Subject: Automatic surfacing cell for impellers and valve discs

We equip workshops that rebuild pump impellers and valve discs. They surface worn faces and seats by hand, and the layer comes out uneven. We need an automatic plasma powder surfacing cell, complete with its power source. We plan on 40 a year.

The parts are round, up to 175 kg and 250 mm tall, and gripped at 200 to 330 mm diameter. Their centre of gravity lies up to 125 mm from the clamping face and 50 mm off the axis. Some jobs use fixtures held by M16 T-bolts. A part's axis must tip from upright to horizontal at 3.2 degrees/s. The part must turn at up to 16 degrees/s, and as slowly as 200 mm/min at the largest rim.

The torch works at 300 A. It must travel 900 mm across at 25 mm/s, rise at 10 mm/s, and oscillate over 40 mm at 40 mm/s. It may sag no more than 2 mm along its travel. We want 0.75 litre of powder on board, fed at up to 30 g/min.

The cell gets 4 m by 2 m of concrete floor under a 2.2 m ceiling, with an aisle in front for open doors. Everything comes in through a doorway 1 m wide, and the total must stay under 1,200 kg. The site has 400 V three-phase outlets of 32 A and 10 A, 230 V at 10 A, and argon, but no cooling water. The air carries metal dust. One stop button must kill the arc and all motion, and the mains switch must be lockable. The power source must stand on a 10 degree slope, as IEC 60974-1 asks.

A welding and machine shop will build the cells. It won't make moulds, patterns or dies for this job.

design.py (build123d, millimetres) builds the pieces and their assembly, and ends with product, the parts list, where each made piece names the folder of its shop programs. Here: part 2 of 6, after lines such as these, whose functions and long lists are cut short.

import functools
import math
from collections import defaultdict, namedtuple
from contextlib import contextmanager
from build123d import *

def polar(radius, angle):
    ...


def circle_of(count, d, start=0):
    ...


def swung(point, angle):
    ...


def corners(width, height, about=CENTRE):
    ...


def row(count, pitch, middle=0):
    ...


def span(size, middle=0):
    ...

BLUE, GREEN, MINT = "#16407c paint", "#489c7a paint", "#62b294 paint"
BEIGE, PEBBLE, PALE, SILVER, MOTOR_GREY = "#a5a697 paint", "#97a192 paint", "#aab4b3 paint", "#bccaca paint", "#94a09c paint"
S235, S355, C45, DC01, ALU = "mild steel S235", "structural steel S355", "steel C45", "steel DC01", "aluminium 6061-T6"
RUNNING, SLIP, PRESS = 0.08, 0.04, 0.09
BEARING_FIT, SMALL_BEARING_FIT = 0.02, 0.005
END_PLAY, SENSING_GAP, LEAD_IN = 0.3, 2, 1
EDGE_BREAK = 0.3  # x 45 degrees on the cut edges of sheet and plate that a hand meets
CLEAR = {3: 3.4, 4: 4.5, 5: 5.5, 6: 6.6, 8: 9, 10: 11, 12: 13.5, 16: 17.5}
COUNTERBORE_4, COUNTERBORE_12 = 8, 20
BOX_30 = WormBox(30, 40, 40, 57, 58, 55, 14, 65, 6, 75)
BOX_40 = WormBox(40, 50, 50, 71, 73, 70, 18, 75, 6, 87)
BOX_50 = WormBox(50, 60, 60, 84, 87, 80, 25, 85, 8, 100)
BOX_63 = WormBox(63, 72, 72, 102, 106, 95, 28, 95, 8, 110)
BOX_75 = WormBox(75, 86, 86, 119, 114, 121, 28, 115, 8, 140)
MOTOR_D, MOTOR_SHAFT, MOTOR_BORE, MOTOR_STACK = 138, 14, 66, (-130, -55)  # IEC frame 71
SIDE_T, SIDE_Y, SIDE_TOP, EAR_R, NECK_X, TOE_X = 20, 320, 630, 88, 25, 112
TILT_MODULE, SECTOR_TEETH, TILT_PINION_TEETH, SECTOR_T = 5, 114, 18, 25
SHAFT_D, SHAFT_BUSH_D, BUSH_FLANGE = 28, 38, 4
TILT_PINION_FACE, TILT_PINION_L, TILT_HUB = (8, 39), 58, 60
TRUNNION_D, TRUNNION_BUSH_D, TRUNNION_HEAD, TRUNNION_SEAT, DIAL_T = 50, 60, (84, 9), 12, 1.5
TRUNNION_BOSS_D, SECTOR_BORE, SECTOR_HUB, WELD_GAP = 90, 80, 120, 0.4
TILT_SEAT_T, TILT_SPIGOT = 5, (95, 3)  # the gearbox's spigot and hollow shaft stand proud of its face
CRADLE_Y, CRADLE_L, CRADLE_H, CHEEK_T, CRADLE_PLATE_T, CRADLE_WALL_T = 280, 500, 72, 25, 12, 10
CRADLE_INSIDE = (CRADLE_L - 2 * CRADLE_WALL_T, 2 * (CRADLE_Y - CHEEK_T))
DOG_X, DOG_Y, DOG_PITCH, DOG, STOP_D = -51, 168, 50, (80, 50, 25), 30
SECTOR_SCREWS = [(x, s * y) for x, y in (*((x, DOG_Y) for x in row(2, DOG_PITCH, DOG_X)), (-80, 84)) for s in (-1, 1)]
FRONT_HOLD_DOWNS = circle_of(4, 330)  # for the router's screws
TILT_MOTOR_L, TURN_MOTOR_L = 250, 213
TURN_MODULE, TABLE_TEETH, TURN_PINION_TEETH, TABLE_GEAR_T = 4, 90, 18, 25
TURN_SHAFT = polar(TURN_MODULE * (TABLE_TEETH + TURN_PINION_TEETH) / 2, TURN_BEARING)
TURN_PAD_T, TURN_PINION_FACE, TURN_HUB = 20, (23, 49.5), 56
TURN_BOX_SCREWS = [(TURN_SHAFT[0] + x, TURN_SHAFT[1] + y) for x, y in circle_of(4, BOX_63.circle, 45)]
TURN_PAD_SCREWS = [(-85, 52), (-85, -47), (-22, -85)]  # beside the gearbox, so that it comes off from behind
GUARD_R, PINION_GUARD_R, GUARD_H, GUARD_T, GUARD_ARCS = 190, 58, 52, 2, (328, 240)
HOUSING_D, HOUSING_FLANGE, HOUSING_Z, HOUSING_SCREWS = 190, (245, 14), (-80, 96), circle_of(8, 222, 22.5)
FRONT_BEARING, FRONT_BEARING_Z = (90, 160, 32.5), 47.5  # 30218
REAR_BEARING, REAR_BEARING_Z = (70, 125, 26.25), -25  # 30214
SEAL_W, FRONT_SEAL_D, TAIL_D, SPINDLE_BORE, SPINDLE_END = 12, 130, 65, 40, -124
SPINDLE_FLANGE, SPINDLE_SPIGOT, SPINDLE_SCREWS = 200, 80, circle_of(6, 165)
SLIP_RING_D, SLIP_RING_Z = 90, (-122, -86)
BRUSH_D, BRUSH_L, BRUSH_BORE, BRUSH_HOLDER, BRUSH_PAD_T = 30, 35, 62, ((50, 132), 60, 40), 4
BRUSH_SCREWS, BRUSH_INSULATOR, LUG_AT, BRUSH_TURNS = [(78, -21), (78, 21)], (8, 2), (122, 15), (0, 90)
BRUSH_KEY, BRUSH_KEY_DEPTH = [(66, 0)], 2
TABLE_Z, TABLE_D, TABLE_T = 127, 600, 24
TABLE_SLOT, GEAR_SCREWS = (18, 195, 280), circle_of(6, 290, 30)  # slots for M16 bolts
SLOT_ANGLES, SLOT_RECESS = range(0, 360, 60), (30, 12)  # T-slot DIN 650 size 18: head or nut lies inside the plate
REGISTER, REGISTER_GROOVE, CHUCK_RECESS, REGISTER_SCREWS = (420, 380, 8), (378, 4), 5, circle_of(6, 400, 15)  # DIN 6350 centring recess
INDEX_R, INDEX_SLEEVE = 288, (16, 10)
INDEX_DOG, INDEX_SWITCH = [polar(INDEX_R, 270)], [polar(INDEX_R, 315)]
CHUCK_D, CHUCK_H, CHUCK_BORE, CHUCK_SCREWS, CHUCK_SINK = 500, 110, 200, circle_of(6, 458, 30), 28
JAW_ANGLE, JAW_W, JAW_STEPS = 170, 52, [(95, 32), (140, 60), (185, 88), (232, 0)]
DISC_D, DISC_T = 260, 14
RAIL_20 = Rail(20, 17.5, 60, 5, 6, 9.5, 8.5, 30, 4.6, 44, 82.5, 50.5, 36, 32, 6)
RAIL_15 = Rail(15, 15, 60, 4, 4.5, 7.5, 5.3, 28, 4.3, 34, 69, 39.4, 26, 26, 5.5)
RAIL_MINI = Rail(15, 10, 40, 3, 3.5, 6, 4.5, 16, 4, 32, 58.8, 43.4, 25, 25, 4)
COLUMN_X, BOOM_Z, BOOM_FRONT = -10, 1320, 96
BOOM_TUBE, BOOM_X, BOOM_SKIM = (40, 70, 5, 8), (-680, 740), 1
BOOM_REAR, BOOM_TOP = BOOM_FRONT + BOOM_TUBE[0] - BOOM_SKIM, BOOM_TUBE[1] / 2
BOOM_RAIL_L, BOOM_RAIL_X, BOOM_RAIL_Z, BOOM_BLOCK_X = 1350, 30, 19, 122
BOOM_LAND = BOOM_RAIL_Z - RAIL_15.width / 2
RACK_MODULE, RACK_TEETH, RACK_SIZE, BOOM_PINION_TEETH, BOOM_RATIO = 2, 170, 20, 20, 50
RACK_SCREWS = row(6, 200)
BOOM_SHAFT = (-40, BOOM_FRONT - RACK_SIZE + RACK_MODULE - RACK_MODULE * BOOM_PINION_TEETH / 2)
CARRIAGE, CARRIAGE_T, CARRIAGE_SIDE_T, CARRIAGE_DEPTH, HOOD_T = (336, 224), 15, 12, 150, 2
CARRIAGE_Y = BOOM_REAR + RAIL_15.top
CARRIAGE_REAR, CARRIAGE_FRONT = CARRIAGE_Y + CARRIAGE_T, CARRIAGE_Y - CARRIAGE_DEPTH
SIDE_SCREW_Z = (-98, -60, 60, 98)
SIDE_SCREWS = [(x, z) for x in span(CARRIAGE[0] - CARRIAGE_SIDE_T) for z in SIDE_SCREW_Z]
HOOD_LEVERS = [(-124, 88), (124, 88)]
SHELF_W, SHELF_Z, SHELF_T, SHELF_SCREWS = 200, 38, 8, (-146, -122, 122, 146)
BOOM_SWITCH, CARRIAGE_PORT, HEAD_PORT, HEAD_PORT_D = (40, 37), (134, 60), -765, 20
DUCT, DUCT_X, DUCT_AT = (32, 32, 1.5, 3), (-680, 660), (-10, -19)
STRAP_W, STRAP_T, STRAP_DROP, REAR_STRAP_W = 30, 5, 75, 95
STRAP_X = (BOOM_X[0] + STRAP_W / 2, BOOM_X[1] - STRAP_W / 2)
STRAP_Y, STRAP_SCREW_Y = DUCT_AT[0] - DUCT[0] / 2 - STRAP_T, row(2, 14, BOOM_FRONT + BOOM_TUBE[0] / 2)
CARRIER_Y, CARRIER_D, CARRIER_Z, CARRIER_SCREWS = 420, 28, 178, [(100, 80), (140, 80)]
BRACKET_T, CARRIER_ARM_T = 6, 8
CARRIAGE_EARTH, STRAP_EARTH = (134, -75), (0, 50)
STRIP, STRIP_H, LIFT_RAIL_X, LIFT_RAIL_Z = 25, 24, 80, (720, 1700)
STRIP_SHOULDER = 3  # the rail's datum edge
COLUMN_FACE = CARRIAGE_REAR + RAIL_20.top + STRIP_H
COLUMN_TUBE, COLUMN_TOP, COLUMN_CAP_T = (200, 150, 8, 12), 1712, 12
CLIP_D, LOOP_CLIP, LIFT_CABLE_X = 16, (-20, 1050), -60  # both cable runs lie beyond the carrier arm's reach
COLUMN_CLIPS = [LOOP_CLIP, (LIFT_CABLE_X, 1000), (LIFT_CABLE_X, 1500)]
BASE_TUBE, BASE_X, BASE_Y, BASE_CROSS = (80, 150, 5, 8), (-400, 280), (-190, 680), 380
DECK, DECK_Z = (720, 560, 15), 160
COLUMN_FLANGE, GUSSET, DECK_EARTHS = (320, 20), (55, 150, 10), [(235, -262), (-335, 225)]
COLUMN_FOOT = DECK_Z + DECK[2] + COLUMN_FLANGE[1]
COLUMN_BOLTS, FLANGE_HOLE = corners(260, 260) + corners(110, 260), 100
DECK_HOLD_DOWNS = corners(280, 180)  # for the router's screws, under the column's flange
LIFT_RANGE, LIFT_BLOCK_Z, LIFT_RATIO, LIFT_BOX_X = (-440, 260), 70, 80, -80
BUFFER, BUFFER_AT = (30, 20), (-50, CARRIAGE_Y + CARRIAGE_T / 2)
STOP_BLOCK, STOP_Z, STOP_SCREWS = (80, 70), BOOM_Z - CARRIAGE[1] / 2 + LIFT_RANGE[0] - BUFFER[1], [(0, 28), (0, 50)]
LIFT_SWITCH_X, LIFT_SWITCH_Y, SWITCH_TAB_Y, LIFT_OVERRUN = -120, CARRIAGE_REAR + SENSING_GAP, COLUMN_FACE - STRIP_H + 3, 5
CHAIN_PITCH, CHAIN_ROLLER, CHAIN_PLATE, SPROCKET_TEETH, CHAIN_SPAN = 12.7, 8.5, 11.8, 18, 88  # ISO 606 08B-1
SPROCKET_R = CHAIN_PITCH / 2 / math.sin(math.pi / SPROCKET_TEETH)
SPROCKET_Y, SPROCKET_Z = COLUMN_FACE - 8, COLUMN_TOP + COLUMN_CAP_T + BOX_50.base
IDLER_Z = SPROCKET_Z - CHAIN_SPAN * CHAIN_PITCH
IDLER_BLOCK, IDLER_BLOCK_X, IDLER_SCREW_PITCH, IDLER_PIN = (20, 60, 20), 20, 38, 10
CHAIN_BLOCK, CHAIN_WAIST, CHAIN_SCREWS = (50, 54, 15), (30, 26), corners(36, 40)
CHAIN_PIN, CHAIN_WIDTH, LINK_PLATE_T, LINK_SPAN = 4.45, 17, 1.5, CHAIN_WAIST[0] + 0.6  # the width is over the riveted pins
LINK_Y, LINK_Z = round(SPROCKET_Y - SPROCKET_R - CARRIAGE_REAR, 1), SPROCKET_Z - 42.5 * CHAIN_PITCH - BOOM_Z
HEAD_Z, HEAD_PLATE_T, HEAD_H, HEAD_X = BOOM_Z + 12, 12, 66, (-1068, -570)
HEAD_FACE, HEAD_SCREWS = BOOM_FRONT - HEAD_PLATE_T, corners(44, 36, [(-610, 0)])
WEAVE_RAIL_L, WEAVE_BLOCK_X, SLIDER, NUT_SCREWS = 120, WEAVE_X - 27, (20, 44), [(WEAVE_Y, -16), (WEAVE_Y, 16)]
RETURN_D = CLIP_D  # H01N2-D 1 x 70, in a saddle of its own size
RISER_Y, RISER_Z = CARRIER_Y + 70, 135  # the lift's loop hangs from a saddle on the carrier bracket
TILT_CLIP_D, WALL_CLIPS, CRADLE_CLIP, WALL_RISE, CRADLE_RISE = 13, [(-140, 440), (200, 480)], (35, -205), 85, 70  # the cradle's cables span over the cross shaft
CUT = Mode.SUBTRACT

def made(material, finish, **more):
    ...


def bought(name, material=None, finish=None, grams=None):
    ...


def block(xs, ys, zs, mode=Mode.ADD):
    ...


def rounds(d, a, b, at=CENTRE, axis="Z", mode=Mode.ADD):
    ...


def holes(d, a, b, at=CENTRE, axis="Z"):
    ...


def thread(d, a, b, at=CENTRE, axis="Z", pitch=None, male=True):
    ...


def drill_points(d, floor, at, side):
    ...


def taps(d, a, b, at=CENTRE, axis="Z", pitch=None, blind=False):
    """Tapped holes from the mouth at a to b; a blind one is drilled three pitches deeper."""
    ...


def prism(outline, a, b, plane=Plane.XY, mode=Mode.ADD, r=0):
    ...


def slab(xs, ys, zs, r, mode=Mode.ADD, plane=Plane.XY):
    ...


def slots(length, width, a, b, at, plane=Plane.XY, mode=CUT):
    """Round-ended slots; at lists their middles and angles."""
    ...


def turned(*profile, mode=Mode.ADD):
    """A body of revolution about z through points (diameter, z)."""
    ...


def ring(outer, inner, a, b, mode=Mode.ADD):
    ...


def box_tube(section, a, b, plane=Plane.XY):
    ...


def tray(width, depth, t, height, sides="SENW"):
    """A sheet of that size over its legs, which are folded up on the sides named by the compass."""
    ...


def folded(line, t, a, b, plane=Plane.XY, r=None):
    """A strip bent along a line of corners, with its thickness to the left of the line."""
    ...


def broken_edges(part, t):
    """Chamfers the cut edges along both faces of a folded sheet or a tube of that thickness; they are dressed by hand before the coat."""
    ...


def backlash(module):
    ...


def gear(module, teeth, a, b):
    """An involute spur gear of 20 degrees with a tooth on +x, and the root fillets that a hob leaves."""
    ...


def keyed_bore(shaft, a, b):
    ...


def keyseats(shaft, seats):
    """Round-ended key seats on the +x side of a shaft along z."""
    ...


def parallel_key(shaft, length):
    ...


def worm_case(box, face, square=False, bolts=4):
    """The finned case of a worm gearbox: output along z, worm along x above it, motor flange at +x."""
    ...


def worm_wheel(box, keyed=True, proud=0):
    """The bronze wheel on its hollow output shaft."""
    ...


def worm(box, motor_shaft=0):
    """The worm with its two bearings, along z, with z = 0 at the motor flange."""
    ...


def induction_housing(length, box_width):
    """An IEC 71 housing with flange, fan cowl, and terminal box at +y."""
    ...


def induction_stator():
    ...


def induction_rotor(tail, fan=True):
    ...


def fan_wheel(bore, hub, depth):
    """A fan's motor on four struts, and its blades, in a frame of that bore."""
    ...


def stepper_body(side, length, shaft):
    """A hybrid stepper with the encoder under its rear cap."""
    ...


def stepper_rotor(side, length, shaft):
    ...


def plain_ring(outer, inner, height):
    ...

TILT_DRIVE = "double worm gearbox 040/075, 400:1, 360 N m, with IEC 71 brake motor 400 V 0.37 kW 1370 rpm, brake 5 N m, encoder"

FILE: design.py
@bought(TILT_DRIVE, "bronze", "bronze", 2600)
def make_tilt_worm_wheel():
    return worm_wheel(BOX_75, proud=TILT_SPIGOT[1])


@bought(TILT_DRIVE, "steel", "steel", 1500)
def make_tilt_worm():
    with BuildPart() as shaft:
        worm(BOX_75)
        rounds(BOX_40.bore, -BOX_40.width, 1)
    return shaft.part


@bought(TILT_DRIVE, "aluminium", MOTOR_GREY, 1500)
def make_tilt_first_gearbox():
    with BuildPart() as case:
        worm_case(BOX_40, 110)
    return case.part


@bought(TILT_DRIVE, "bronze", "bronze", 550)
def make_tilt_first_wheel():
    return worm_wheel(BOX_40, keyed=False)


@bought(TILT_DRIVE, "steel", "steel", 280)
def make_tilt_first_worm():
    with BuildPart() as shaft:
        worm(BOX_40, MOTOR_SHAFT)
    return shaft.part


@bought(TILT_DRIVE, "aluminium", MOTOR_GREY, 2200)
def make_tilt_motor():
    with BuildPart() as motor:
        induction_housing(TILT_MOTOR_L, 142)
    return motor.part


@bought(TILT_DRIVE, "electrical steel", "copper", 2900)
def make_tilt_stator():
    return induction_stator()


@bought(TILT_DRIVE, "steel", "steel", 1900)
def make_tilt_rotor():
    return induction_rotor(TILT_MOTOR_L - 12)


@bought(TILT_DRIVE, "steel", "black steel", 1100)
def make_tilt_brake():
    with BuildPart() as brake:
        ring(88, MOTOR_SHAFT + 1, -200, -160)
    return brake.part


CROSS_SHAFT_Z = (-SIDE_Y - SIDE_T, SIDE_Y + SIDE_T + TILT_SEAT_T + BOX_75.width + TILT_SPIGOT[1])
TILT_PINION_Z = SIDE_Y - BUSH_FLANGE - END_PLAY
TILT_KEYS = (TILT_PINION_Z - 29, CROSS_SHAFT_Z[1] - TILT_SPIGOT[1] - BOX_75.width / 2)


@made(C45, "steel")
def make_cross_shaft():
    with BuildPart() as shaft:
        rounds(SHAFT_D, *CROSS_SHAFT_Z)
        keyseats(SHAFT_D, [(TILT_KEYS[0] - 85, TILT_KEYS[0] + 25), span(50, TILT_KEYS[1])])  # the pinion's key slides in along its seat
        taps(8, CROSS_SHAFT_Z[1], CROSS_SHAFT_Z[1] - 16, blind=True)
    return shaft.part


def keyed_pinion(module, teeth, shaft, hub, length, face, screw, screw_z, play=0):
    bore = shaft + play  # over the bright bar's size
    with BuildPart() as pinion:
        gear(module, teeth, *face)
        rounds(hub, 0, length)
        turned((0, 0), (bore + 1, 0), (bore, 0.5), (bore, length - 0.5), (bore + 1, length), (0, length), mode=CUT)
        keyed_bore(shaft, 0, length)
        taps(screw, hub / 2, shaft / 2, [(0, screw_z)], "X")  # the set screw bears on the key
    return pinion.part


@made(C45, "blackened steel")
def make_tilt_pinion():
    return keyed_pinion(TILT_MODULE, TILT_PINION_TEETH, SHAFT_D, TILT_HUB, TILT_PINION_L, TILT_PINION_FACE, 6, TILT_PINION_L - 9, SLIP)


@bought("shaft collar DIN 705 A 28", "steel", "zinc steel", 120)
def make_shaft_collar():
    with BuildPart() as collar:
        ring(45, SHAFT_D, 0, 16)
        taps(8, -22.5, -13, [(0, 8)], "X")
    return collar.part


@made(C45, BLUE)
def make_sector():
    with BuildPart() as sector:
        gear(TILT_MODULE, SECTOR_TEETH, 0, SECTOR_T)
        block((0, CRADLE_L), span(2 * CRADLE_L), (0, SECTOR_T), CUT)
        rounds(SECTOR_HUB, 0, SECTOR_T)
        holes(SECTOR_BORE, 0, SECTOR_T)  # centres the teeth on the trunnion boss
        holes(CLEAR[12], 0, SECTOR_T, SECTOR_SCREWS)
    return sector.part


# ---- Cradle

@made(S235, BLUE)
def make_cradle_cheek():
    half = CRADLE_L / 2
    with BuildPart() as cheek:
        prism([(CRADLE_H, -half), (CRADLE_H, half), (0, half), (-102, 190), (-102, -190), (0, -half)], -CHEEK_T, 0)
        holes(TRUNNION_BOSS_D + WELD_GAP, -CHEEK_T, 0)
        taps(12, 0, -CHEEK_T, SECTOR_SCREWS)
    return cheek.part


@made(S355, BLUE)
def make_trunnion_boss():
    """Welded through the cheek: a deep seat for the trunnion, and the sector's pilot."""
    with BuildPart() as boss:
        rounds(TRUNNION_BOSS_D, -CHEEK_T, 0)
        rounds(SECTOR_BORE - RUNNING, 0, SECTOR_T)
        holes(TRUNNION_D, -TRUNNION_SEAT, SECTOR_T)
        taps(12, -TRUNNION_SEAT, -CHEEK_T)
    return boss.part


@made(S235, BLUE)
def make_cradle_wall():
    with BuildPart() as wall:
        block((0, CRADLE_H), span(CRADLE_INSIDE[1]), (-CRADLE_WALL_T, 0))
        chamfer(wall.edges().group_by(Axis.Z)[-1].filter_by(Axis.Y), EDGE_BREAK)
    return wall.part


@made(S235, BLUE)
def make_cradle_front():
    with BuildPart() as plate:
        block(*map(span, CRADLE_INSIDE), (0, CRADLE_PLATE_T))
        holes(HOUSING_D, 0, CRADLE_PLATE_T)
        holes(SHAFT_BUSH_D, 0, CRADLE_PLATE_T, [TURN_SHAFT])
        holes(CLEAR[6], 0, CRADLE_PLATE_T, FRONT_HOLD_DOWNS)
        taps(10, CRADLE_PLATE_T, 0, HOUSING_SCREWS)
        taps(12, CRADLE_PLATE_T, 0, INDEX_SWITCH, pitch=1)
    return plate.part


@made(S235, BLUE)
def make_cradle_back():
    with BuildPart() as plate:
        block(*map(span, CRADLE_INSIDE), (0, CRADLE_PLATE_T))
        holes(HOUSING_D + 2, 0, CRADLE_PLATE_T)
        holes(44, 0, CRADLE_PLATE_T, [TURN_SHAFT])
        holes(16, 0, CRADLE_PLATE_T, TURN_BOX_SCREWS)  # room for their heads
        holes(20, 0, CRADLE_PLATE_T, INDEX_SWITCH)  # for the switch's lead
        taps(10, 0, CRADLE_PLATE_T, [(TURN_SHAFT[0] + x, TURN_SHAFT[1] + y) for x, y in TURN_PAD_SCREWS])
        taps(5, 0, CRADLE_PLATE_T, [(CRADLE_CLIP[0], CRADLE_CLIP[1] + aside) for along, aside in saddle_screws(TILT_CLIP_D)])
    return plate.part


def guard(radius, arc):
    with BuildPart() as strip:
        with BuildSketch(Plane.XZ):
            with Locations((radius + GUARD_T / 2, GUARD_H / 2)):
                Rectangle(GUARD_T, GUARD_H)
        revolve(axis=Axis.Z, revolution_arc=arc)
        broken_edges(strip, GUARD_T)
    return strip.part


@made(DC01, BLUE)
def make_gear_guard():
    return guard(GUARD_R, GUARD_ARCS[0])


@made(DC01, BLUE)
def make_pinion_guard():
    return guard(PINION_GUARD_R, GUARD_ARCS[1])


@made(S235, "zinc steel")
def make_tilt_dog():
    at = [(x, 0) for x in row(2, DOG_PITCH)]
    with BuildPart() as dog:
        block(span(DOG[0]), span(DOG[1]), (0, DOG[2]))
        holes(CLEAR[12], 0, DOG[2], at)
        holes(COUNTERBORE_12, 12, DOG[2], at)
    return dog.part


# ---- Spindle

@made(S355, "blackened steel")
def make_spindle_housing():
    (low, top), (collar, thick), body = HOUSING_Z, HOUSING_FLANGE, HOUSING_D - RUNNING
    front, rear = FRONT_BEARING[1] - BEARING_FIT, REAR_BEARING[1] - BEARING_FIT  # M7
    with BuildPart() as housing:
        turned((rear + 2, low), (body - 2, low), (body, low + 1), (body, CRADLE_H), (collar, CRADLE_H), (collar, CRADLE_H + thick), (HOUSING_D, CRADLE_H + thick),
               (HOUSING_D, top), (front + 2, top), (front, top - 2), (front, FRONT_BEARING_Z), (146, FRONT_BEARING_Z), (146, REAR_BEARING_Z + 15),
               (112, REAR_BEARING_Z + 15), (112, REAR_BEARING_Z), (rear, REAR_BEARING_Z), (rear, low + 2))
        holes(CLEAR[10], CRADLE_H, CRADLE_H + thick, HOUSING_SCREWS)
        taps(6, low, low + 13, [swung((-x, y), turn) for turn in BRUSH_TURNS for x, y in BRUSH_SCREWS], blind=True)
    return housing.part


NUT_Z = REAR_BEARING_Z - REAR_BEARING[2]


@made(C45, "steel")
def make_spindle():
    front, rear = FRONT_BEARING[0] + BEARING_FIT, REAR_BEARING[0] + BEARING_FIT  # m6
    screw, shoulder, under = REAR_BEARING[0], FRONT_BEARING_Z + FRONT_BEARING[2], TABLE_Z - TABLE_GEAR_T
    collar, spigot, tail, top = SPINDLE_FLANGE - RUNNING, SPINDLE_SPIGOT - RUNNING, TAIL_D, TABLE_Z + 15
    with BuildPart() as spindle:
        turned((SPINDLE_BORE, SPINDLE_END), (tail - 2, SPINDLE_END), (tail, SPINDLE_END + 2), (tail, NUT_Z - 15), (screw - 3, NUT_Z - 15), (screw, NUT_Z - 13.5), (screw, NUT_Z + 4),
               (rear, NUT_Z + 5), (rear, FRONT_BEARING_Z - 15), (front, FRONT_BEARING_Z), (front, shoulder), (106, shoulder), (106, shoulder + 2), (FRONT_SEAL_D - 2, shoulder + 2),
               (FRONT_SEAL_D, shoulder + 4), (FRONT_SEAL_D, under), (collar, under), (collar, TABLE_Z - 1), (collar - 2, TABLE_Z), (spigot, TABLE_Z),
               (spigot, top - 1), (spigot - 2, top), (SPINDLE_BORE, top))
        thread(screw, NUT_Z - 15, NUT_Z + 4, pitch=2)
        taps(12, TABLE_Z, under, SPINDLE_SCREWS)
    return spindle.part


def taper_cup(bore, outer, width):
    with BuildPart() as cup:
        turned((outer, 0), (outer, 0.8 * width), (outer - 6, 0.8 * width), (outer - 6 - 0.46 * width, 0))
    return cup.part


def taper_cone(bore, outer, width):
    """The inner ring with its set of rollers."""
    race = outer - 6 - RUNNING
    with BuildPart() as cone:
        turned((bore, 0.08 * width), (bore + 14, 0.08 * width), (race - 0.345 * width, 0.2 * width), (race, 0.8 * width), (bore + 28, 0.92 * width), (bore + 28, width), (bore, width))
    return cone.part


@bought("tapered roller bearing 30218 J2, bore 90, outside 160", "bearing steel 100Cr6", "ground steel", 850)
def make_front_bearing_outer_ring():
    return taper_cup(*FRONT_BEARING)


@bought("tapered roller bearing 30218 J2, bore 90, outside 160", "bearing steel 100Cr6", "ground steel", 1700)
def make_front_bearing_inner_ring():
    return taper_cone(*FRONT_BEARING)


@bought("tapered roller bearing 30214 J2, bore 70, outside 125", "bearing steel 100Cr6", "ground steel", 412)
def make_rear_bearing_outer_ring():
    return taper_cup(*REAR_BEARING)


@bought("tapered roller bearing 30214 J2, bore 70, outside 125", "bearing steel 100Cr6", "ground steel", 838)
def make_rear_bearing_inner_ring():
    return taper_cone(*REAR_BEARING)


def lip_seal(shaft, outer):
    with BuildPart() as seal:
        turned((outer, 0), (outer, -SEAL_W), (outer - 6, -SEAL_W), (outer - 6, -3), (shaft + 9, -3), (shaft + 6, -10), (shaft, -10), (shaft, -8), (shaft + 4, 0))
    return seal.part


@bought("radial shaft seal 130 x 160 x 12", "rubber NBR", "black rubber", 110)
def make_front_seal():
    return lip_seal(FRONT_SEAL_D, FRONT_BEARING[1])


@bought("radial shaft seal 65 x 125 x 12", "rubber NBR", "black rubber", 110)
def make_rear_seal():
    return lip_seal(TAIL_D, REAR_BEARING[1])


@bought("self-locking bearing nut M70 x 2", "steel", "blackened steel", 240)
def make_spindle_nut():
    with BuildPart() as nut:
        turned((0, 0), (85, 0), (92, 3), (92, 12), (0, 12))
        with PolarLocations(46, 4):
            block(span(7), span(8), (0, 12), CUT)
        taps(REAR_BEARING[0], 0, 12, pitch=2)
    return nut.part


@made("copper", "copper")
def make_slip_ring():
    length, bore = SLIP_RING_Z[1] - SLIP_RING_Z[0], TAIL_D - PRESS
    with BuildPart() as band:
        turned((bore, 0), (SLIP_RING_D, 0), (SLIP_RING_D, length), (bore + 2, length), (bore, length - 1))
    return band.part


@made("brass C360", "brass")
def make_brush_holder():
    (near, far), width, height = BRUSH_HOLDER
    with BuildPart() as holder:
        block((near, far), span(width), (0, height))
        holes(BRUSH_D, near, near + BRUSH_BORE, [(0, height / 2)], "X")
        holes(BRUSH_INSULATOR[0], 0, height, BRUSH_SCREWS)
        holes(10, near + BRUSH_BORE, far, [(0, height / 2)], "X")  # for the brush's braid
        taps(8, height, height - 14, [LUG_AT], blind=True)
        taps(4, height, (height + BRUSH_D) / 2 - 1, BRUSH_KEY)
    return holder.part


@bought("insulating flanged sleeve M6, 8 x 8", "phenolic laminate", "#6b3d1e plastic", 1)
def make_insulating_sleeve():
    outer, collar = BRUSH_INSULATOR
    with BuildPart() as sleeve:
        turned((6.2, -8), (outer - 0.2, -8), (outer - 0.2, 0), (14, 0), (14, collar), (6.2, collar))
    return sleeve.part


@made("phenolic laminate", "#6b3d1e plastic")
def make_brush_pad():
    with BuildPart() as pad:
        block((66, 94), span(BRUSH_HOLDER[1]), (-BRUSH_PAD_T, 0))
        holes(CLEAR[6], -BRUSH_PAD_T, 0, BRUSH_SCREWS)
    return pad.part


@bought("silver-graphite earthing brush 30 x 35 with braid, 175 A", "graphite", "dark grey", 120)
def make_return_brush():
    """Two share the welding current, at 22 A/cm2; the face is bedded to the slip ring."""
    with BuildPart() as brush:
        rounds(BRUSH_D - 0.2, -3, BRUSH_L)
        holes(SLIP_RING_D, *span(BRUSH_D), [(0, -SLIP_RING_D / 2)], "Y")
        block(span(4.2), (BRUSH_D / 2 - BRUSH_KEY_DEPTH - 0.5, BRUSH_D / 2), (6, BRUSH_L), CUT)  # a set screw runs in this groove and keeps the face in line
    return brush.part


BRUSH_SPRING_L = BRUSH_HOLDER[0][0] + BRUSH_BORE - SLIP_RING_D / 2 - BRUSH_L
BRUSH_SPRING = (20, 2)


@made("spring steel", "steel")
def make_brush_spring():
    with BuildPart() as spring:
        ring(BRUSH_SPRING[0], BRUSH_SPRING[0] - 2 * BRUSH_SPRING[1], 0, BRUSH_SPRING_L)
    return spring.part


def tubular_lug(barrel):
    with BuildPart() as lug:
        slab((-10, 18), span(20), (0, 4), 4)
        rounds(barrel, 14, 40, [(0, barrel / 2)], "X")
        holes(8.4, 0, 4)
    return lug.part


@bought("tubular cable lug 50 mm2, M8", "copper", "tin", 25)
def make_cable_lug():
    return tubular_lug(14)


@bought("tubular cable lug 70 mm2, M8", "copper", "tin", 38)
def make_return_lug():
    return tubular_lug(RETURN_D)


# ---- Rotation drive, table and chuck

TURN_DRIVE = "worm gearbox 063, 100:1, 118 N m, with IEC 71 inverter motor 400 V 0.37 kW 1370 rpm, encoder, forced cooling"


@bought(TURN_DRIVE, "aluminium", BLUE, 3600)
def make_rotation_gearbox():
    with BuildPart() as case:
        worm_case(BOX_63, 140)
    return case.part


@bought(TURN_DRIVE, "bronze", "bronze", 1800)
def make_rotation_worm_wheel():
    return worm_wheel(BOX_63)


@bought(TURN_DRIVE, "steel", "steel", 900)
def make_rotation_worm():
    with BuildPart() as shaft:
        worm(BOX_63, MOTOR_SHAFT)
    return shaft.part


@bought(TURN_DRIVE, "aluminium", MOTOR_GREY, 1700)
def make_rotation_motor():
    with BuildPart() as motor:
        induction_housing(TURN_MOTOR_L, 94)
    return motor.part


@bought(TURN_DRIVE, "electrical steel", "copper", 2900)
def make_rotation_stator():
    return induction_stator()


@bought(TURN_DRIVE, "steel", "steel", 1850)
def make_rotation_rotor():
    return induction_rotor(TURN_MOTOR_L - 40, fan=False)


@bought(TURN_DRIVE, "PBT-GF30", "black plastic", 160)
def make_rotation_blower():
    """Runs on 24 V in the cowl, so that the motor is cooled at welding speed too."""
    with BuildPart() as blower:
        ring(124, 114, 0, 25)
        fan_wheel(114, 34, 25)
    return blower.part


@made(S235, BLUE)
def make_gearbox_pad():
    with BuildPart() as pad:
        prism([(-100, -58), (-36, -100), (-6, -100), (10, -60), (60, -60), (60, 67), (-100, 67)], 0, TURN_PAD_T, r=8)
        holes(44, 0, TURN_PAD_T)
        holes(CLEAR[10], 0, TURN_PAD_T, TURN_PAD_SCREWS)
        holes(CLEAR[8], 0, TURN_PAD_T, circle_of(4, BOX_63.circle, 45))
    return pad.part


TURN_SHAFT_Z = (-TURN_PAD_T - BOX_63.width, TABLE_Z - 2)
TURN_PINION_Z = CRADLE_H + BUSH_FLANGE + END_PLAY
TURN_KEYS = (TURN_SHAFT_Z[0] + BOX_63.width / 2, TURN_SHAFT_Z[1] - 24)


@bought("parallel key DIN 6885 A 8 x 7 x 36", C45, "steel", 15)
def make_key_8x36():
    return parallel_key(28, 36)


@made(C45, "steel")
def make_rotation_shaft():
    with BuildPart() as shaft:
        rounds(SHAFT_D, *TURN_SHAFT_Z)
        keyseats(SHAFT_D, [span(50, TURN_KEYS[0]), span(36, TURN_KEYS[1])])
        taps(8, TURN_SHAFT_Z[0], TURN_SHAFT_Z[0] + 16, blind=True)
    return shaft.part


@made(C45, "blackened steel")
def make_rotation_pinion():
    return keyed_pinion(TURN_MODULE, TURN_PINION_TEETH, SHAFT_D, TURN_HUB, TURN_PINION_FACE[1], TURN_PINION_FACE, 6, 13, SLIP)


@made(C45, "blackened steel")
def make_table_gear():
    with BuildPart() as wheel:
        gear(TURN_MODULE, TABLE_TEETH, 0, TABLE_GEAR_T)
        holes(SPINDLE_FLANGE, 0, TABLE_GEAR_T)
        holes(CLEAR[10], 0, TABLE_GEAR_T, GEAR_SCREWS)
    return wheel.part


@made(S355, "steel")
def make_faceplate():
    (width, inner, outer), (wide, deep) = TABLE_SLOT, SLOT_RECESS
    at = [(*polar((inner + outer) / 2, angle), angle) for angle in SLOT_ANGLES]
    with BuildPart() as plate:
        ring(TABLE_D, SPINDLE_SPIGOT, 0, TABLE_T)
        chamfer(plate.edges().group_by(SortBy.LENGTH)[-1], EDGE_BREAK)
        ring(REGISTER[0], REGISTER_GROOVE[0], TABLE_T - REGISTER_GROOVE[1], TABLE_T, CUT)
        slots(outer - inner, width, 0, TABLE_T, at)
        slots(outer - inner + wide - width, wide, 0, deep, at)
        holes(CLEAR[12], 0, TABLE_T, SPINDLE_SCREWS)
        holes(COUNTERBORE_12, TABLE_T - 12.5, TABLE_T, SPINDLE_SCREWS)
        taps(10, TABLE_T, 0, GEAR_SCREWS)
        taps(16, TABLE_T, 0, CHUCK_SCREWS)
        taps(4, TABLE_T - REGISTER_GROOVE[1], TABLE_T - REGISTER_GROOVE[1] - 8, REGISTER_SCREWS, blind=True)
        taps(8, 0, 12, INDEX_DOG, blind=True)
    return plate.part


@made(S355, "steel")
def make_register_ring():
    """Centres the chuck; without it the table is flat for fixtures."""
    outer, inner, height = REGISTER
    with BuildPart() as register:
        turned((inner, 0), (outer - RUNNING, 0), (outer - RUNNING, height - LEAD_IN), (outer - RUNNING - 2 * LEAD_IN, height), (inner, height))
        holes(CLEAR[4], 0, height, REGISTER_SCREWS)
        holes(COUNTERBORE_4, height / 2, height, REGISTER_SCREWS)
    return register.part


@bought("spacer sleeve 8.4 x 16 x 10", "steel", "zinc steel", 11)
def make_index_sleeve():
    return plain_ring(INDEX_SLEEVE[0], 8.4, INDEX_SLEEVE[1])


CHUCK = "three-jaw self-centring scroll chuck 500, front mounting, with outside jaws"


@bought(CHUCK, "cast iron", "steel", 92000)
def make_chuck_body():
    with BuildPart() as body:
        turned((CHUCK_BORE, 0), (CHUCK_D - 8, 0), (CHUCK_D - 8, 5), (CHUCK_D, 5), (CHUCK_D, CHUCK_H - 3), (CHUCK_D - 6, CHUCK_H), (CHUCK_BORE, CHUCK_H))
        turned((250, 45), (400, 45), (400, CHUCK_H - 35), (250, CHUCK_H - 35), mode=CUT)
        holes(REGISTER[0], 0, CHUCK_RECESS)
        with PolarLocations(0, 3):
            block((0, CHUCK_D), span(JAW_W), (CHUCK_H - 35, CHUCK_H), CUT)
            block((0, CHUCK_D), span(JAW_W + 20), (CHUCK_H - 28, CHUCK_H - 14), CUT)
        with PolarLocations(0, 3, 60):
            holes(44, 200, CHUCK_D, [(0, 42)], "X")
        holes(CLEAR[16], 0, CHUCK_H, CHUCK_SCREWS)
        holes(26, CHUCK_H - CHUCK_SINK, CHUCK_H, CHUCK_SCREWS)
    return body.part


@bought(CHUCK, "steel", "blackened steel", 17000)
def make_chuck_scroll():
    with BuildPart() as scroll:
        ring(400, 250, 45, CHUCK_H - 35)
    return scroll.part


@bought(CHUCK, "steel", "blackened steel", 450)
def make_chuck_pinion():
    with BuildPart() as pinion:
        rounds(44, 200, CHUCK_D / 2 - 5, [(0, 42)], "X")
        block((215, CHUCK_D), span(19), span(19, 42), CUT)
    return pinion.part


@bought(CHUCK, "steel", "grey steel", 5200)
def make_chuck_jaw():
    stairs = [point for (x, z), (next_x, _) in zip(JAW_STEPS, JAW_STEPS[1:]) for point in ((x, z), (next_x, z))]
    inner, outer = JAW_STEPS[0][0], JAW_STEPS[-1][0]
    with BuildPart() as jaw:
        prism([(inner, -35), *stairs, (outer, -35)], *span(JAW_W), Plane.XZ)
        block((inner + 15, outer), span(JAW_W + 20), (-28, -14))
        for side in (-1, 1):
            prism([(inner, side * 6), (inner + 12, side * JAW_W / 2), (inner, side * JAW_W / 2)], -35, JAW_STEPS[0][1], mode=CUT)
    return jaw.part


@made(S235, "#a88c78 paint")
def make_valve_disc():
    """A sample workpiece, with a raised seat to be surfaced."""
    with BuildPart() as disc:
        turned((0, 0), (DISC_D - 2 * EDGE_BREAK, 0), (DISC_D, EDGE_BREAK), (DISC_D, DISC_T - 2), (DISC_D - 4, DISC_T), (220, DISC_T), (214, DISC_T + 3), (186, DISC_T + 3), (180, DISC_T), (0, DISC_T))
    return disc.part


# ---- Guides

def rail_holes(rail, length, middle=0):
    return row(int((length - 14) // rail.pitch) + 1, rail.pitch, middle)


def rail_section(rail, length, play, mode):
    w, n, h = rail.width / 2 + play, 0.37 * rail.width + play, rail.height
    half = [(w, -play), (w, 0.45 * h), (n, 0.58 * h), (n, 0.68 * h), (w, 0.8 * h), (w, h + play)]
    prism(half + [(-y, z) for y, z in half[::-1]], *span(length), Plane.YZ, mode)


def profile_rail(rail, length):
    at = [(x, 0) for x in rail_holes(rail, length)]
    with BuildPart() as bar:
        rail_section(rail, length, 0, Mode.ADD)
        holes(rail.hole, 0, rail.height, at)
        holes(rail.head, rail.height - rail.sink, rail.height, at)
    return bar.part


def rail_block(rail):
    with BuildPart() as runner:
        block(span(rail.steel), span(rail.block), (rail.gap, rail.top))
        block(span(rail.length), span(rail.block - 1), (rail.gap, rail.top - 1))
        rail_section(rail, rail.length, 0.05, CUT)
        taps(rail.screw, rail.top, rail.top - rail.deep, corners(rail.along, rail.across))
    return runner.part


LIFT_GUIDE = "profile rail and carriage 20 with scrapers, standard, 980 long, 17.8 kN"
BOOM_GUIDE = "profile rail and carriage 15 with scrapers, standard, 1350 long, 11.4 kN"
WEAVE_GUIDE = "profile rail and carriage miniature 15, long, 120 long, 6.37 kN"
LIFT_RAIL_L, LIFT_RAIL_MID = LIFT_RAIL_Z[1] - LIFT_RAIL_Z[0], sum(LIFT_RAIL_Z) / 2


@bought(LIFT_GUIDE, "bearing steel", "ground steel", 2170)
def make_lift_rail():
    return profile_rail(RAIL_20, LIFT_RAIL_L)


@bought(LIFT_GUIDE, "bearing steel", "ground steel", 300)
def make_lift_block():
    return rail_block(RAIL_20)


@bought(BOOM_GUIDE, "bearing steel", "ground steel", 1960)
def make_boom_rail():
    return profile_rail(RAIL_15, BOOM_RAIL_L)


@bought(BOOM_GUIDE, "bearing steel", "ground steel", 180)
def make_boom_block():
    return rail_block(RAIL_15)


@bought(WEAVE_GUIDE, "bearing steel", "ground steel", 127)
def make_weave_rail():
    return profile_rail(RAIL_MINI, WEAVE_RAIL_L)


@bought(WEAVE_GUIDE, "bearing steel", "ground steel", 92)
def make_weave_block():
    return rail_block(RAIL_MINI)


# ---- Base and column

BASE_MID = sum(BASE_X) / 2


@made(S235, BLUE)
def make_base_beam():
    with BuildPart() as beam:
        box_tube(BASE_TUBE, 0, BASE_Y[1] - BASE_Y[0])
        broken_edges(beam, BASE_TUBE[2])
    return beam.part


@made(S235, BLUE)
def make_base_cross_beam():
    with BuildPart() as beam:
        box_tube(BASE_TUBE, *span(BASE_X[1] - BASE_X[0] - BASE_TUBE[0]))
    return beam.part


@made(S235, BLUE)
def make_base_deck():
    with BuildPart() as deck:
        slab(span(DECK[0], BASE_MID - COLUMN_X), span(DECK[1]), (0, DECK[2]), 5)
        holes(CLEAR[6], 0, DECK[2], DECK_HOLD_DOWNS)
        taps(12, DECK[2], 0, COLUMN_BOLTS)
        taps(4, DECK[2], DECK[2] - 8, DECK_EARTHS, blind=True)
    return deck.part


@made(S235, BLUE)
def make_column_flange():
    side, thick = COLUMN_FLANGE
    with BuildPart() as plate:
        slab(span(side), span(side), (0, thick), 15)
        holes(FLANGE_HOLE, 0, thick)
        holes(14, 0, thick, COLUMN_BOLTS)
    return plate.part


@made(S235, BLUE)
def make_column_gusset():
    base, height, thick = GUSSET
    with BuildPart() as gusset:
        prism([(0, 12), (12, 0), (base, 0), (base, 15), (12, height), (0, height)], *span(thick))
    return gusset.part


IDLER_SCREWS = corners(2 * IDLER_BLOCK_X, IDLER_SCREW_PITCH)

@made(S235, BLUE)
def make_column():
    face, idler = -COLUMN_TUBE[1] / 2, IDLER_Z - COLUMN_FOOT
    with BuildPart() as column:
        box_tube(COLUMN_TUBE, 0, COLUMN_TOP - COLUMN_FOOT)
        slots(116, 22, -face - COLUMN_TUBE[2], -face, [(0, idler, 90)], Plane.XZ)
        taps(6, face, face + COLUMN_TUBE[2], [(x, idler + z) for x, z in IDLER_SCREWS], "Y")
        taps(8, face, face + COLUMN_TUBE[2], [(BUFFER_AT[0], STOP_Z - COLUMN_FOOT - drop) for x, drop in STOP_SCREWS], "Y")
        taps(5, -face, -face - COLUMN_TUBE[2], [(x + aside, z - COLUMN_FOOT) for x, z in COLUMN_CLIPS for along, aside in saddle_screws(CLIP_D)], "Y")
    return column.part


@made(S235, BLUE)
def make_rail_strip():
    with BuildPart() as strip:
        block(span(LIFT_RAIL_L), span(STRIP), (-STRIP_H, 0))
        block(span(LIFT_RAIL_L), (-STRIP / 2, -RAIL_20.width / 2), (0, STRIP_SHOULDER))
        taps(RAIL_20.screw, 0, -12, [(x, 0) for x in rail_holes(RAIL_20, LIFT_RAIL_L)], blind=True)
    return strip.part


UPRIGHT_X, UPRIGHT_T = LIFT_BOX_X - BOX_50.width / 2, 8


@made(S235, BLUE)
def make_column_cap():
    left, right, rear = UPRIGHT_X - UPRIGHT_T, COLUMN_TUBE[0] / 2, COLUMN_TUBE[1]
    nose = BUFFER_AT[1] - COLUMN_FACE - BUFFER[0] / 2
    with BuildPart() as cap:
        prism([(left, nose), (-33, nose), (-33, 0), (-14, 0), (-14, 42), (14, 42), (14, 0), (right, 0), (right, rear), (-right, rear), (left, 70)], 0, COLUMN_CAP_T, r=4)
        taps(8, 0, COLUMN_CAP_T, [(BUFFER_AT[0], BUFFER_AT[1] - COLUMN_FACE)])
    return cap.part


@made(S235, BLUE)
def make_gearbox_upright():
    with BuildPart() as plate:
        prism([(-48, -BOX_50.base), (48, -BOX_50.base), (48, 30), (34, 44), (-34, 44), (-48, 30)], -UPRIGHT_T, 0)
        holes(42, -UPRIGHT_T, 0)
        holes(CLEAR[8], -UPRIGHT_T, 0, circle_of(4, BOX_50.circle, 45))
    return plate.part


@made(S235, BLUE)
def make_lift_stop():
    reach, height = STOP_BLOCK
    with BuildPart() as stop:
        block(span(BUFFER[0]), (0, reach), (0, height))
        holes(CLEAR[8], 0, reach, STOP_SCREWS, "Y")
        taps(8, 0, 12, [(0, COLUMN_FACE - BUFFER_AT[1])], blind=True)
    return stop.part


@bought("rubber buffer 30 x 20 with M8 stud", "rubber NR", "black rubber", 28)
def make_lift_buffer():
    with BuildPart() as buffer:
        turned((0, -10), (8, -10), (8, 0), (BUFFER[0], 0), (BUFFER[0], BUFFER[1] - 2), (BUFFER[0] - 4, BUFFER[1]), (0, BUFFER[1]))
        thread(8, 0, -10)
    return buffer.part


@made(S235, BLUE)
def make_switch_tab():
    with BuildPart() as tab:
        block((-13, -LIFT_RAIL_X - STRIP / 2 - LIFT_SWITCH_X), span(25), (-6, 0))
        taps(12, 0, -6, pitch=1)
    return tab.part


# ---- Lift drive

LIFT_DRIVE = "worm gearbox 050, 80:1, 65 N m, with NEMA 34 closed-loop stepper motor 48 V 4.5 N m, encoder, brake 2 N m"


@bought(LIFT_DRIVE, "aluminium", "aluminium", 2000)
def make_lift_gearbox():
    with BuildPart() as case:
        worm_case(BOX_50, 86, square=True)
    return case.part


@bought(LIFT_DRIVE, "rubber NBR", "black rubber", 10)
def make_lift_worm_cap():
    with BuildPart() as cap:
        rounds(44, -BOX_50.half - 2, -BOX_50.half, [(BOX_50.centres, 0)], "X")
    return cap.part


@bought(LIFT_DRIVE, "bronze", "bronze", 1000)
def make_lift_worm_wheel():
    return worm_wheel(BOX_50)


@bought(LIFT_DRIVE, "steel", "steel", 500)
def make_lift_worm():
    with BuildPart() as shaft:
        worm(BOX_50, 14)
    return shaft.part


@bought(LIFT_DRIVE, "laminated steel", "aluminium", 2700)
def make_lift_motor():
    with BuildPart() as motor:
        stepper_body(86, 125, 14)
    return motor.part


@bought(LIFT_DRIVE, "steel", "steel", 800)
def make_lift_rotor():
    return stepper_rotor(86, 125, 14)


SPROCKET_HUB = LIFT_BOX_X + BOX_50.width / 2 + END_PLAY
SPROCKET_KEY = -16


@made(C45, "steel")
def make_lift_shaft():
    with BuildPart() as shaft:
        rounds(BOX_50.bore, UPRIGHT_X, 6)
        keyseats(BOX_50.bore, [span(50, LIFT_BOX_X), span(36, SPROCKET_KEY)])
        taps(8, UPRIGHT_X, UPRIGHT_X + 16, blind=True)
    return shaft.part


def sprocket_teeth():
    turned((0, -3.6), (2 * SPROCKET_R - 6, -3.6), (2 * SPROCKET_R + 5, -2), (2 * SPROCKET_R + 5, 2), (2 * SPROCKET_R - 6, 3.6), (0, 3.6))
    slots(20, CHAIN_ROLLER + 0.2, -4, 4, [(*polar(SPROCKET_R + 10 - CHAIN_ROLLER / 2 - 0.05, 360 * k / SPROCKET_TEETH), 360 * k / SPROCKET_TEETH) for k in range(SPROCKET_TEETH)])


@bought("sprocket 08B-1, 18 teeth, bore 25 with keyway", C45, "grey steel", 430)
def make_lift_sprocket():
    with BuildPart() as sprocket:
        sprocket_teeth()
        turned((0, SPROCKET_HUB), (38, SPROCKET_HUB), (40, -22), (54, -10), (54, 0), (0, 0))
        keyed_bore(BOX_50.bore, SPROCKET_HUB, 4)
        taps(8, -26, -11, [(0, SPROCKET_KEY)], "X")
    return sprocket.part


@bought("idler sprocket 08B-1, 18 teeth, on a sealed ball bearing 6200", C45, "grey steel", 210)
def make_idler_sprocket():
    with BuildPart() as sprocket:
        sprocket_teeth()
        rounds(36, -4.5, 4.5)
        holes(18 + SLIP, -5, 5)
    return sprocket.part


@bought("idler sprocket 08B-1, 18 teeth, on a sealed ball bearing 6200", "bearing steel", "ground steel", 30)
def make_idler_inner_ring():
    end = IDLER_BLOCK_X - IDLER_BLOCK[0] / 2
    with BuildPart() as inner:
        turned((IDLER_PIN, -end), (22, -end), (22, -4.6), (18, -4.6), (18, 4.6), (22, 4.6), (22, end), (IDLER_PIN, end))
    return inner.part


@bought("ISO2338 10x40")
def make_idler_pin():
    with BuildPart() as pin:
        rounds(IDLER_PIN, 0, 40)
    return pin.part


@made(S235, "zinc steel")
def make_idler_block():
    width, length, height = IDLER_BLOCK
    with BuildPart() as lug:
        block(span(width), span(length), (0, height))
        slots(14, 7, 0, height, [(0, y, 90) for y in span(IDLER_SCREW_PITCH)])  # the chain is tensioned along these
        holes(IDLER_PIN, -2, width / 2, [(0, COLUMN_FACE - SPROCKET_Y)], "X")  # blind, so that the pin is captive
        drill_points(IDLER_PIN, -2, [(0, COLUMN_FACE - SPROCKET_Y)], "-X")
    return lug.part


LIFT_CHAIN = "roller chain 08B-1, simplex, 194 pitches, with long-pin connecting link"


@bought(LIFT_CHAIN, "steel", "#232f52 paint", 1700)
def make_lift_chain():
    length, half = CHAIN_SPAN * CHAIN_PITCH, SPROCKET_TEETH // 2
    side = [polar(SPROCKET_R, 180 * k / half) for k in range(half)] + [(-SPROCKET_R, -k * CHAIN_PITCH) for k in range(CHAIN_SPAN)]
    pins = side + [(-x, -length - y) for x, y in side]
    links = [((a[0] + b[0]) / 2, (a[1] + b[1]) / 2, math.degrees(math.atan2(b[1] - a[1], b[0] - a[0]))) for a, b in zip(pins[1::2], pins[2::2] + pins[:1])]
    with BuildPart() as chain:
        for faces in ((-5.6, -3.9), (3.9, 5.6)):
            for across, mode in ((2 * SPROCKET_R + 10, Mode.ADD), (2 * SPROCKET_R - 10, CUT)):
                slots(length + across, across, *faces, [(0, -length / 2, 90)], mode=mode)
        rounds(CHAIN_ROLLER, -3.9, 3.9, pins)
        for faces in ((-7.5, -5.6), (5.6, 7.5)):
            slots(CHAIN_PITCH + 9, 9, *faces, links, mode=Mode.ADD)
        rounds(CHAIN_PIN, *span(CHAIN_WIDTH), pins)
        holes(4.5, *span(CHAIN_WIDTH), [(-SPROCKET_R, y) for y in span(CHAIN_PITCH, BOOM_Z + LINK_Z - SPROCKET_Z)])
    return chain.part


LINK_PINS = [(0, y) for y in span(CHAIN_PITCH)]


def link_plate(z):
    slots(CHAIN_PITCH + 10, 10, z, z + LINK_PLATE_T, [(0, 0, 90)], mode=Mode.ADD)


@bought(LIFT_CHAIN, "steel", "blackened steel", 11)
def make_connecting_link():
    with BuildPart() as link:
        rounds(CHAIN_PIN, -LINK_SPAN / 2 - LINK_PLATE_T - 1, LINK_SPAN / 2, LINK_PINS)
        link_plate(LINK_SPAN / 2)
    return link.part


@bought("press-fit closing plate for an 08B connecting link, with spring clip", "steel", "blackened steel", 2)
def make_closing_plate():
    # The clip is not drawn, only the plate
    with BuildPart() as plate:
        link_plate(0)
        holes(CHAIN_PIN, 0, LINK_PLATE_T, LINK_PINS)
    return plate.part


CHAIN_CHANNEL = (CHAIN_WIDTH + 1, round(CHAIN_BLOCK[2] - LINK_Y + CHAIN_PLATE / 2 + 0.5, 1))


@made(S235, "zinc steel")
def make_chain_attachment():
    width, length, height = CHAIN_BLOCK
    with BuildPart() as fork:
        block(span(width), span(length), (0, height))
        block(span(CHAIN_CHANNEL[0]), span(length), (height - CHAIN_CHANNEL[1], height), CUT)
        for s in (-1, 1):  # the waist keeps the link short enough to go in between the guide blocks
            slab((s * CHAIN_WAIST[0] / 2, s * width), span(CHAIN_WAIST[1]), (0, height), 1.5, CUT)
        holes(4.6, *span(width), [(y, LINK_Y) for y in span(CHAIN_PITCH)], "X")
        taps(5, 0, height, CHAIN_SCREWS)
    return fork.part


# ---- Carriage

LIFT_BLOCKS, BOOM_BLOCKS = corners(2 * LIFT_RAIL_X, 2 * LIFT_BLOCK_Z), corners(2 * BOOM_BLOCK_X, 2 * BOOM_RAIL_Z)
LIFT_BLOCK_SCREWS, BOOM_BLOCK_SCREWS = corners(RAIL_20.across, RAIL_20.along, LIFT_BLOCKS), corners(RAIL_15.along, RAIL_15.across, BOOM_BLOCKS)
SHELF_HOLES, CHAIN_HOLES = [(x, SHELF_Z + SHELF_T / 2) for x in SHELF_SCREWS], [(x, LINK_Z + z) for x, z in CHAIN_SCREWS]


@made(S235, BEIGE)
def make_carriage_plate():
    with BuildPart() as plate:
        block(*map(span, CARRIAGE), (0, CARRIAGE_T))  # both faces are ground for the guide blocks
        holes(CLEAR[4], 0, CARRIAGE_T, BOOM_BLOCK_SCREWS)
        holes(CLEAR[5], 0, CARRIAGE_T, LIFT_BLOCK_SCREWS + CHAIN_HOLES + SHELF_HOLES + SIDE_SCREWS)
        holes(CLEAR[6], 0, CARRIAGE_T, HOOD_LEVERS)
        holes(16, 0, CARRIAGE_T, [CARRIAGE_PORT])
        taps(4, 0, 8, [CARRIAGE_EARTH], blind=True)
    return plate.part


@made(S235, BEIGE)
def make_carriage_side():
    edge = [(z, 0) for z in SIDE_SCREW_Z]
    faces = span(CARRIAGE_SIDE_T)
    with BuildPart() as plate:
        slab((CARRIAGE_FRONT, CARRIAGE_Y), span(CARRIAGE[1] - 2 * HOOD_T - 1), faces, 3)
        slab((BOOM_FRONT - RACK_SIZE - 4, CARRIAGE_Y + 20), span(BOOM_TUBE[1] + 6), faces, 3, CUT)
        taps(5, CARRIAGE_FRONT, CARRIAGE_FRONT + 11, edge, "X", blind=True)
        taps(5, CARRIAGE_Y, CARRIAGE_Y - 12, edge, "X", blind=True)
        taps(5, *faces, CARRIER_SCREWS)
        taps(12, *faces, [BOOM_SWITCH], pitch=1)
    return plate.part


@made(S235, BEIGE)
def make_carriage_shelf():
    wing = SHELF_SCREWS[-1] + 8  # its screws lie beside the column
    half = [(SHELF_W / 2, CARRIAGE_FRONT + 2), (SHELF_W / 2, BOOM_FRONT), (wing, BOOM_REAR), (wing, CARRIAGE_Y)]
    with BuildPart() as plate:
        prism(half + [(-x, y) for x, y in half[::-1]], 0, SHELF_T, r=3)
        with Locations(BOOM_SHAFT):
            holes(28, 0, SHELF_T)  # clears the gearbox's hollow shaft
            holes(7.5, 0, SHELF_T, circle_of(4, BOX_30.circle, 45))  # the mesh is set within these
        taps(5, CARRIAGE_Y, CARRIAGE_Y - 12, [(x, SHELF_T / 2) for x in SHELF_SCREWS], "Y", blind=True)
    return plate.part


@made(DC01, BEIGE)
def make_carriage_cover():
    with BuildPart() as cover:
        tray(*CARRIAGE, HOOD_T, CARRIAGE_DEPTH + HOOD_T - 1, "SN")
        holes(6, 0, HOOD_T, SIDE_SCREWS)
        holes(7, 0, HOOD_T, HOOD_LEVERS)
        broken_edges(cover, HOOD_T)
    return cover.part


@made(S235, "zinc steel")
def make_cover_post():
    with BuildPart() as post:
        rounds(14, 0, CARRIAGE_DEPTH)
        taps(6, 0, 12, blind=True)
        taps(6, CARRIAGE_DEPTH, CARRIAGE_DEPTH - 12, blind=True)
    return post.part


def clamping_lever(d, stud, reach, height):
    with BuildPart() as lever:
        turned((0, -stud), (d, -stud), (d, 0), (2.2 * d, 0), (2.2 * d, 5), (d + 13, 6), (d + 12, height - 2), (d + 8, height), (0, height))
        prism([(0, height - 14), (reach, height - 2), (reach, height + 6), (0, height - 2)], *span(d + 3), Plane.XZ, r=2)
        thread(d, 0, -stud)
    return lever.part


@bought("clamping lever M6 x 12, 38 long", "zinc", "dark grey paint", 35)
def make_cover_lever():
    return clamping_lever(6, 12, 38, 22)


BOOM_DRIVE = "worm gearbox 030, 50:1, 17 N m, with NEMA 23 closed-loop stepper motor 48 V 1.9 N m, encoder"


@bought(BOOM_DRIVE, "aluminium", "aluminium", 750)
def make_boom_gearbox():
    with BuildPart() as case:
        worm_case(BOX_30, 56, square=True)
    return case.part


@bought(BOOM_DRIVE, "bronze", "bronze", 300)
def make_boom_worm_wheel():
    return worm_wheel(BOX_30)


@bought(BOOM_DRIVE, "steel", "steel", 140)
def make_boom_worm():
    with BuildPart() as shaft:
        worm(BOX_30, 8)
    return shaft.part


@bought(BOOM_DRIVE, "laminated steel", "black paint", 900)
def make_boom_motor():
    with BuildPart() as motor:
        stepper_body(56, 92, 8)
    return motor.part


@bought(BOOM_DRIVE, "steel", "steel", 350)
def make_boom_rotor():
    return stepper_rotor(56, 92, 8)


BOOM_BOX_Z = SHELF_Z + SHELF_T + BOX_30.width / 2
BOOM_SHAFT_Z, BOOM_KEYS = (-RACK_SIZE / 2, BOOM_BOX_Z + BOX_30.width / 2), (10, BOOM_BOX_Z - 6)
BOOM_HUB, BOOM_PINION_L = 32, SHELF_Z - END_PLAY + RACK_SIZE / 2


@made(C45, "steel")
def make_boom_shaft():
    with BuildPart() as shaft:
        rounds(BOX_30.bore, *BOOM_SHAFT_Z)
        keyseats(BOX_30.bore, [span(28, z) for z in BOOM_KEYS])
        taps(5, BOOM_SHAFT_Z[1], BOOM_SHAFT_Z[1] - 11, blind=True)
    return shaft.part


@bought("parallel key DIN 6885 A 5 x 5 x 28", C45, "steel", 5)
def make_key_5x28():
    return parallel_key(14, 28)


@bought("large washer 5.3 x 20 x 1.5", "steel", "zinc steel", 3)
def make_large_washer():
    return plain_ring(20, 5.3, 1.5)


@made(C45, "blackened steel")
def make_boom_pinion():
    return keyed_pinion(RACK_MODULE, BOOM_PINION_TEETH, BOX_30.bore, BOOM_HUB, BOOM_PINION_L, (0, RACK_SIZE), 4, 29)


@made(S355, BEIGE)
def make_carrier_bracket():
    (front, low), y, z = CARRIER_SCREWS[0], CARRIER_Y, CARRIER_Z
    end, (under, over) = RISER_Y + 26, span(24, RISER_Z)
    with BuildPart() as bracket:
        prism([(front - 15, low - 15), (170, low - 15), (y - 28, under), (end, under), (end, over), (y + 28, z + 22), (y - 28, z + 22), (150, low + 25), (front - 15, low + 25)], 0, BRACKET_T, r=5)
        holes(6, 0, BRACKET_T, CARRIER_SCREWS)
        holes(25.5, 0, BRACKET_T, [(y, z)])
        taps(5, 0, BRACKET_T, [(RISER_Y + aside, RISER_Z) for along, aside in saddle_screws(CLIP_D)])
    return bracket.part


@bought("conduit gland M25 x 1.5 for conduit 28", "PA6", "black plastic", 20)
def make_conduit_gland():
    with BuildPart() as gland:
        turned((19, -13), (25, -13), (25, 0), (34, 0), (34, 28), (CARRIER_D + 0.6, 28), (CARRIER_D + 0.6, 4), (19, 4))
        thread(25, 0, -13, pitch=1.5)
    return gland.part


@bought("gland lock nut M25 x 1.5", "brass", "nickel", 9)
def make_conduit_nut():
    return ring_nut(25, 1.5, 30)


# ---- Boom

BOOM_RAIL_SCREWS = [(x, z) for x in rail_holes(RAIL_15, BOOM_RAIL_L, BOOM_RAIL_X) for z in span(2 * BOOM_RAIL_Z)]
RACK_X = COLUMN_X + BOOM_SHAFT[0] + 6 * math.pi * RACK_MODULE
RACK_HOLES, STRAP_SCREWS = [(RACK_X + x, 0) for x in RACK_SCREWS], [(x, y) for x in STRAP_X for y in STRAP_SCREW_Y]


@made(S235, SILVER)
def make_boom():
    front, rear, wall = BOOM_FRONT, BOOM_REAR, BOOM_TUBE[2]
    inside = front + BOOM_TUBE[0] - wall
    with BuildPart() as boom:
        box_tube(BOOM_TUBE, *BOOM_X, Plane.YZ.shift_origin((0, front + BOOM_TUBE[0] / 2, 0)))
        broken_edges(boom, wall)
        for s in (-1, 1):  # the rails' seats; both rails are pushed against the land between them
            block(BOOM_X, (rear, rear + BOOM_SKIM), (s * BOOM_LAND, s * BOOM_TOP), CUT)
        taps(RAIL_15.screw, rear, inside, BOOM_RAIL_SCREWS, "Y")
        holes(CLEAR[6], front, front + wall, RACK_HOLES, "Y")
        holes(12, inside, rear + BOOM_SKIM, RACK_HOLES, "Y")  # a way in for the rack's screws
        holes(CLEAR[6], front, front + wall, HEAD_SCREWS, "Y")
        taps(5, BOOM_TOP, BOOM_TOP - wall, STRAP_SCREWS)
    return boom.part


@made(S235, "zinc steel")
def make_head_nut_plate():
    with BuildPart() as plate:
        slab((BOOM_X[0] + 2, HEAD_X[1]), span(52), (-8, 0), 3)
        taps(6, 0, -8, HEAD_SCREWS)
    return plate.part


@made(C45, "blackened steel")
def make_boom_rack():
    pitch, slope = math.pi * RACK_MODULE, math.tan(math.radians(20))
    gap = pitch / 4 + backlash(RACK_MODULE) / 2
    mouth, floor, root = gap + RACK_MODULE * slope, gap - 1.25 * RACK_MODULE * slope, RACK_SIZE - 2.25 * RACK_MODULE
    teeth = [point for x in row(RACK_TEETH - 1, pitch) for point in ((x - mouth, RACK_SIZE), (x - floor, root), (x + floor, root), (x + mouth, RACK_SIZE))]
    end = round(RACK_TEETH * pitch / 2)
    with BuildPart() as rack:
        prism([(-end, 0), (-end, RACK_SIZE), *teeth, (end, RACK_SIZE), (end, 0)], *span(RACK_SIZE), Plane.XZ)
        taps(6, 0, 9, [(x, 0) for x in RACK_SCREWS], blind=True)
    return rack.part


@made(S235, SILVER)
def make_lead_duct():
    with BuildPart() as duct:
        box_tube(DUCT, *DUCT_X)
    return duct.part


@bought("edge grommet for square tube 32 x 1.5", "rubber EPDM", "black rubber", 3)
def make_duct_grommet():
    width, height, wall, r = DUCT
    with BuildPart() as grommet:
        slab(span(width), span(height), (0, 2), r)
        slab(span(width - 2 * wall + 0.4), span(height - 2 * wall + 0.4), (-15, 0), r - wall)
        slab(span(width - 2 * wall - 2), span(height - 2 * wall - 2), (-15, 2), r, CUT)
    return grommet.part


def duct_strap(apron, earthed=False):
    """Lies on the boom, reaches past the carriage and hangs down in front of the duct."""
    with BuildPart() as strap:
        folded([(STRAP_Y + STRAP_T, STRAP_T - STRAP_DROP), (STRAP_Y + STRAP_T, 0), (BOOM_REAR, 0)], STRAP_T, *span(STRAP_W), Plane.YZ, r=8)
        block((STRAP_W / 2 - apron, STRAP_W / 2), (STRAP_Y, STRAP_Y + STRAP_T), (STRAP_T - STRAP_DROP, -18))
        holes(CLEAR[5], 0, STRAP_T, [(0, y) for y in STRAP_SCREW_Y])
        if earthed:
            taps(4, STRAP_T, 0, [STRAP_EARTH])
    return strap.part


@made(S355, SILVER)
def make_front_strap():
    return duct_strap(STRAP_W)


@made(S355, SILVER)
def make_rear_strap():
    return duct_strap(REAR_STRAP_W, earthed=True)


@made(S355, SILVER)
def make_carrier_arm():
    half, (near, far) = STRAP_W / 2, span(64, CARRIER_Y)
    with BuildPart() as arm:
        prism([(-half, BOOM_FRONT), (half, BOOM_FRONT), (half, far), (-125, far), (-125, near), (-half, near)], 0, CARRIER_ARM_T, r=3)
        holes(CLEAR[5], 0, CARRIER_ARM_T, [(0, y) for y in STRAP_SCREW_Y])
        taps(5, CARRIER_ARM_T, 0, [(0, CARRIER_Y + y) for x, y in saddle_screws(CARRIER_D)])
    return arm.part
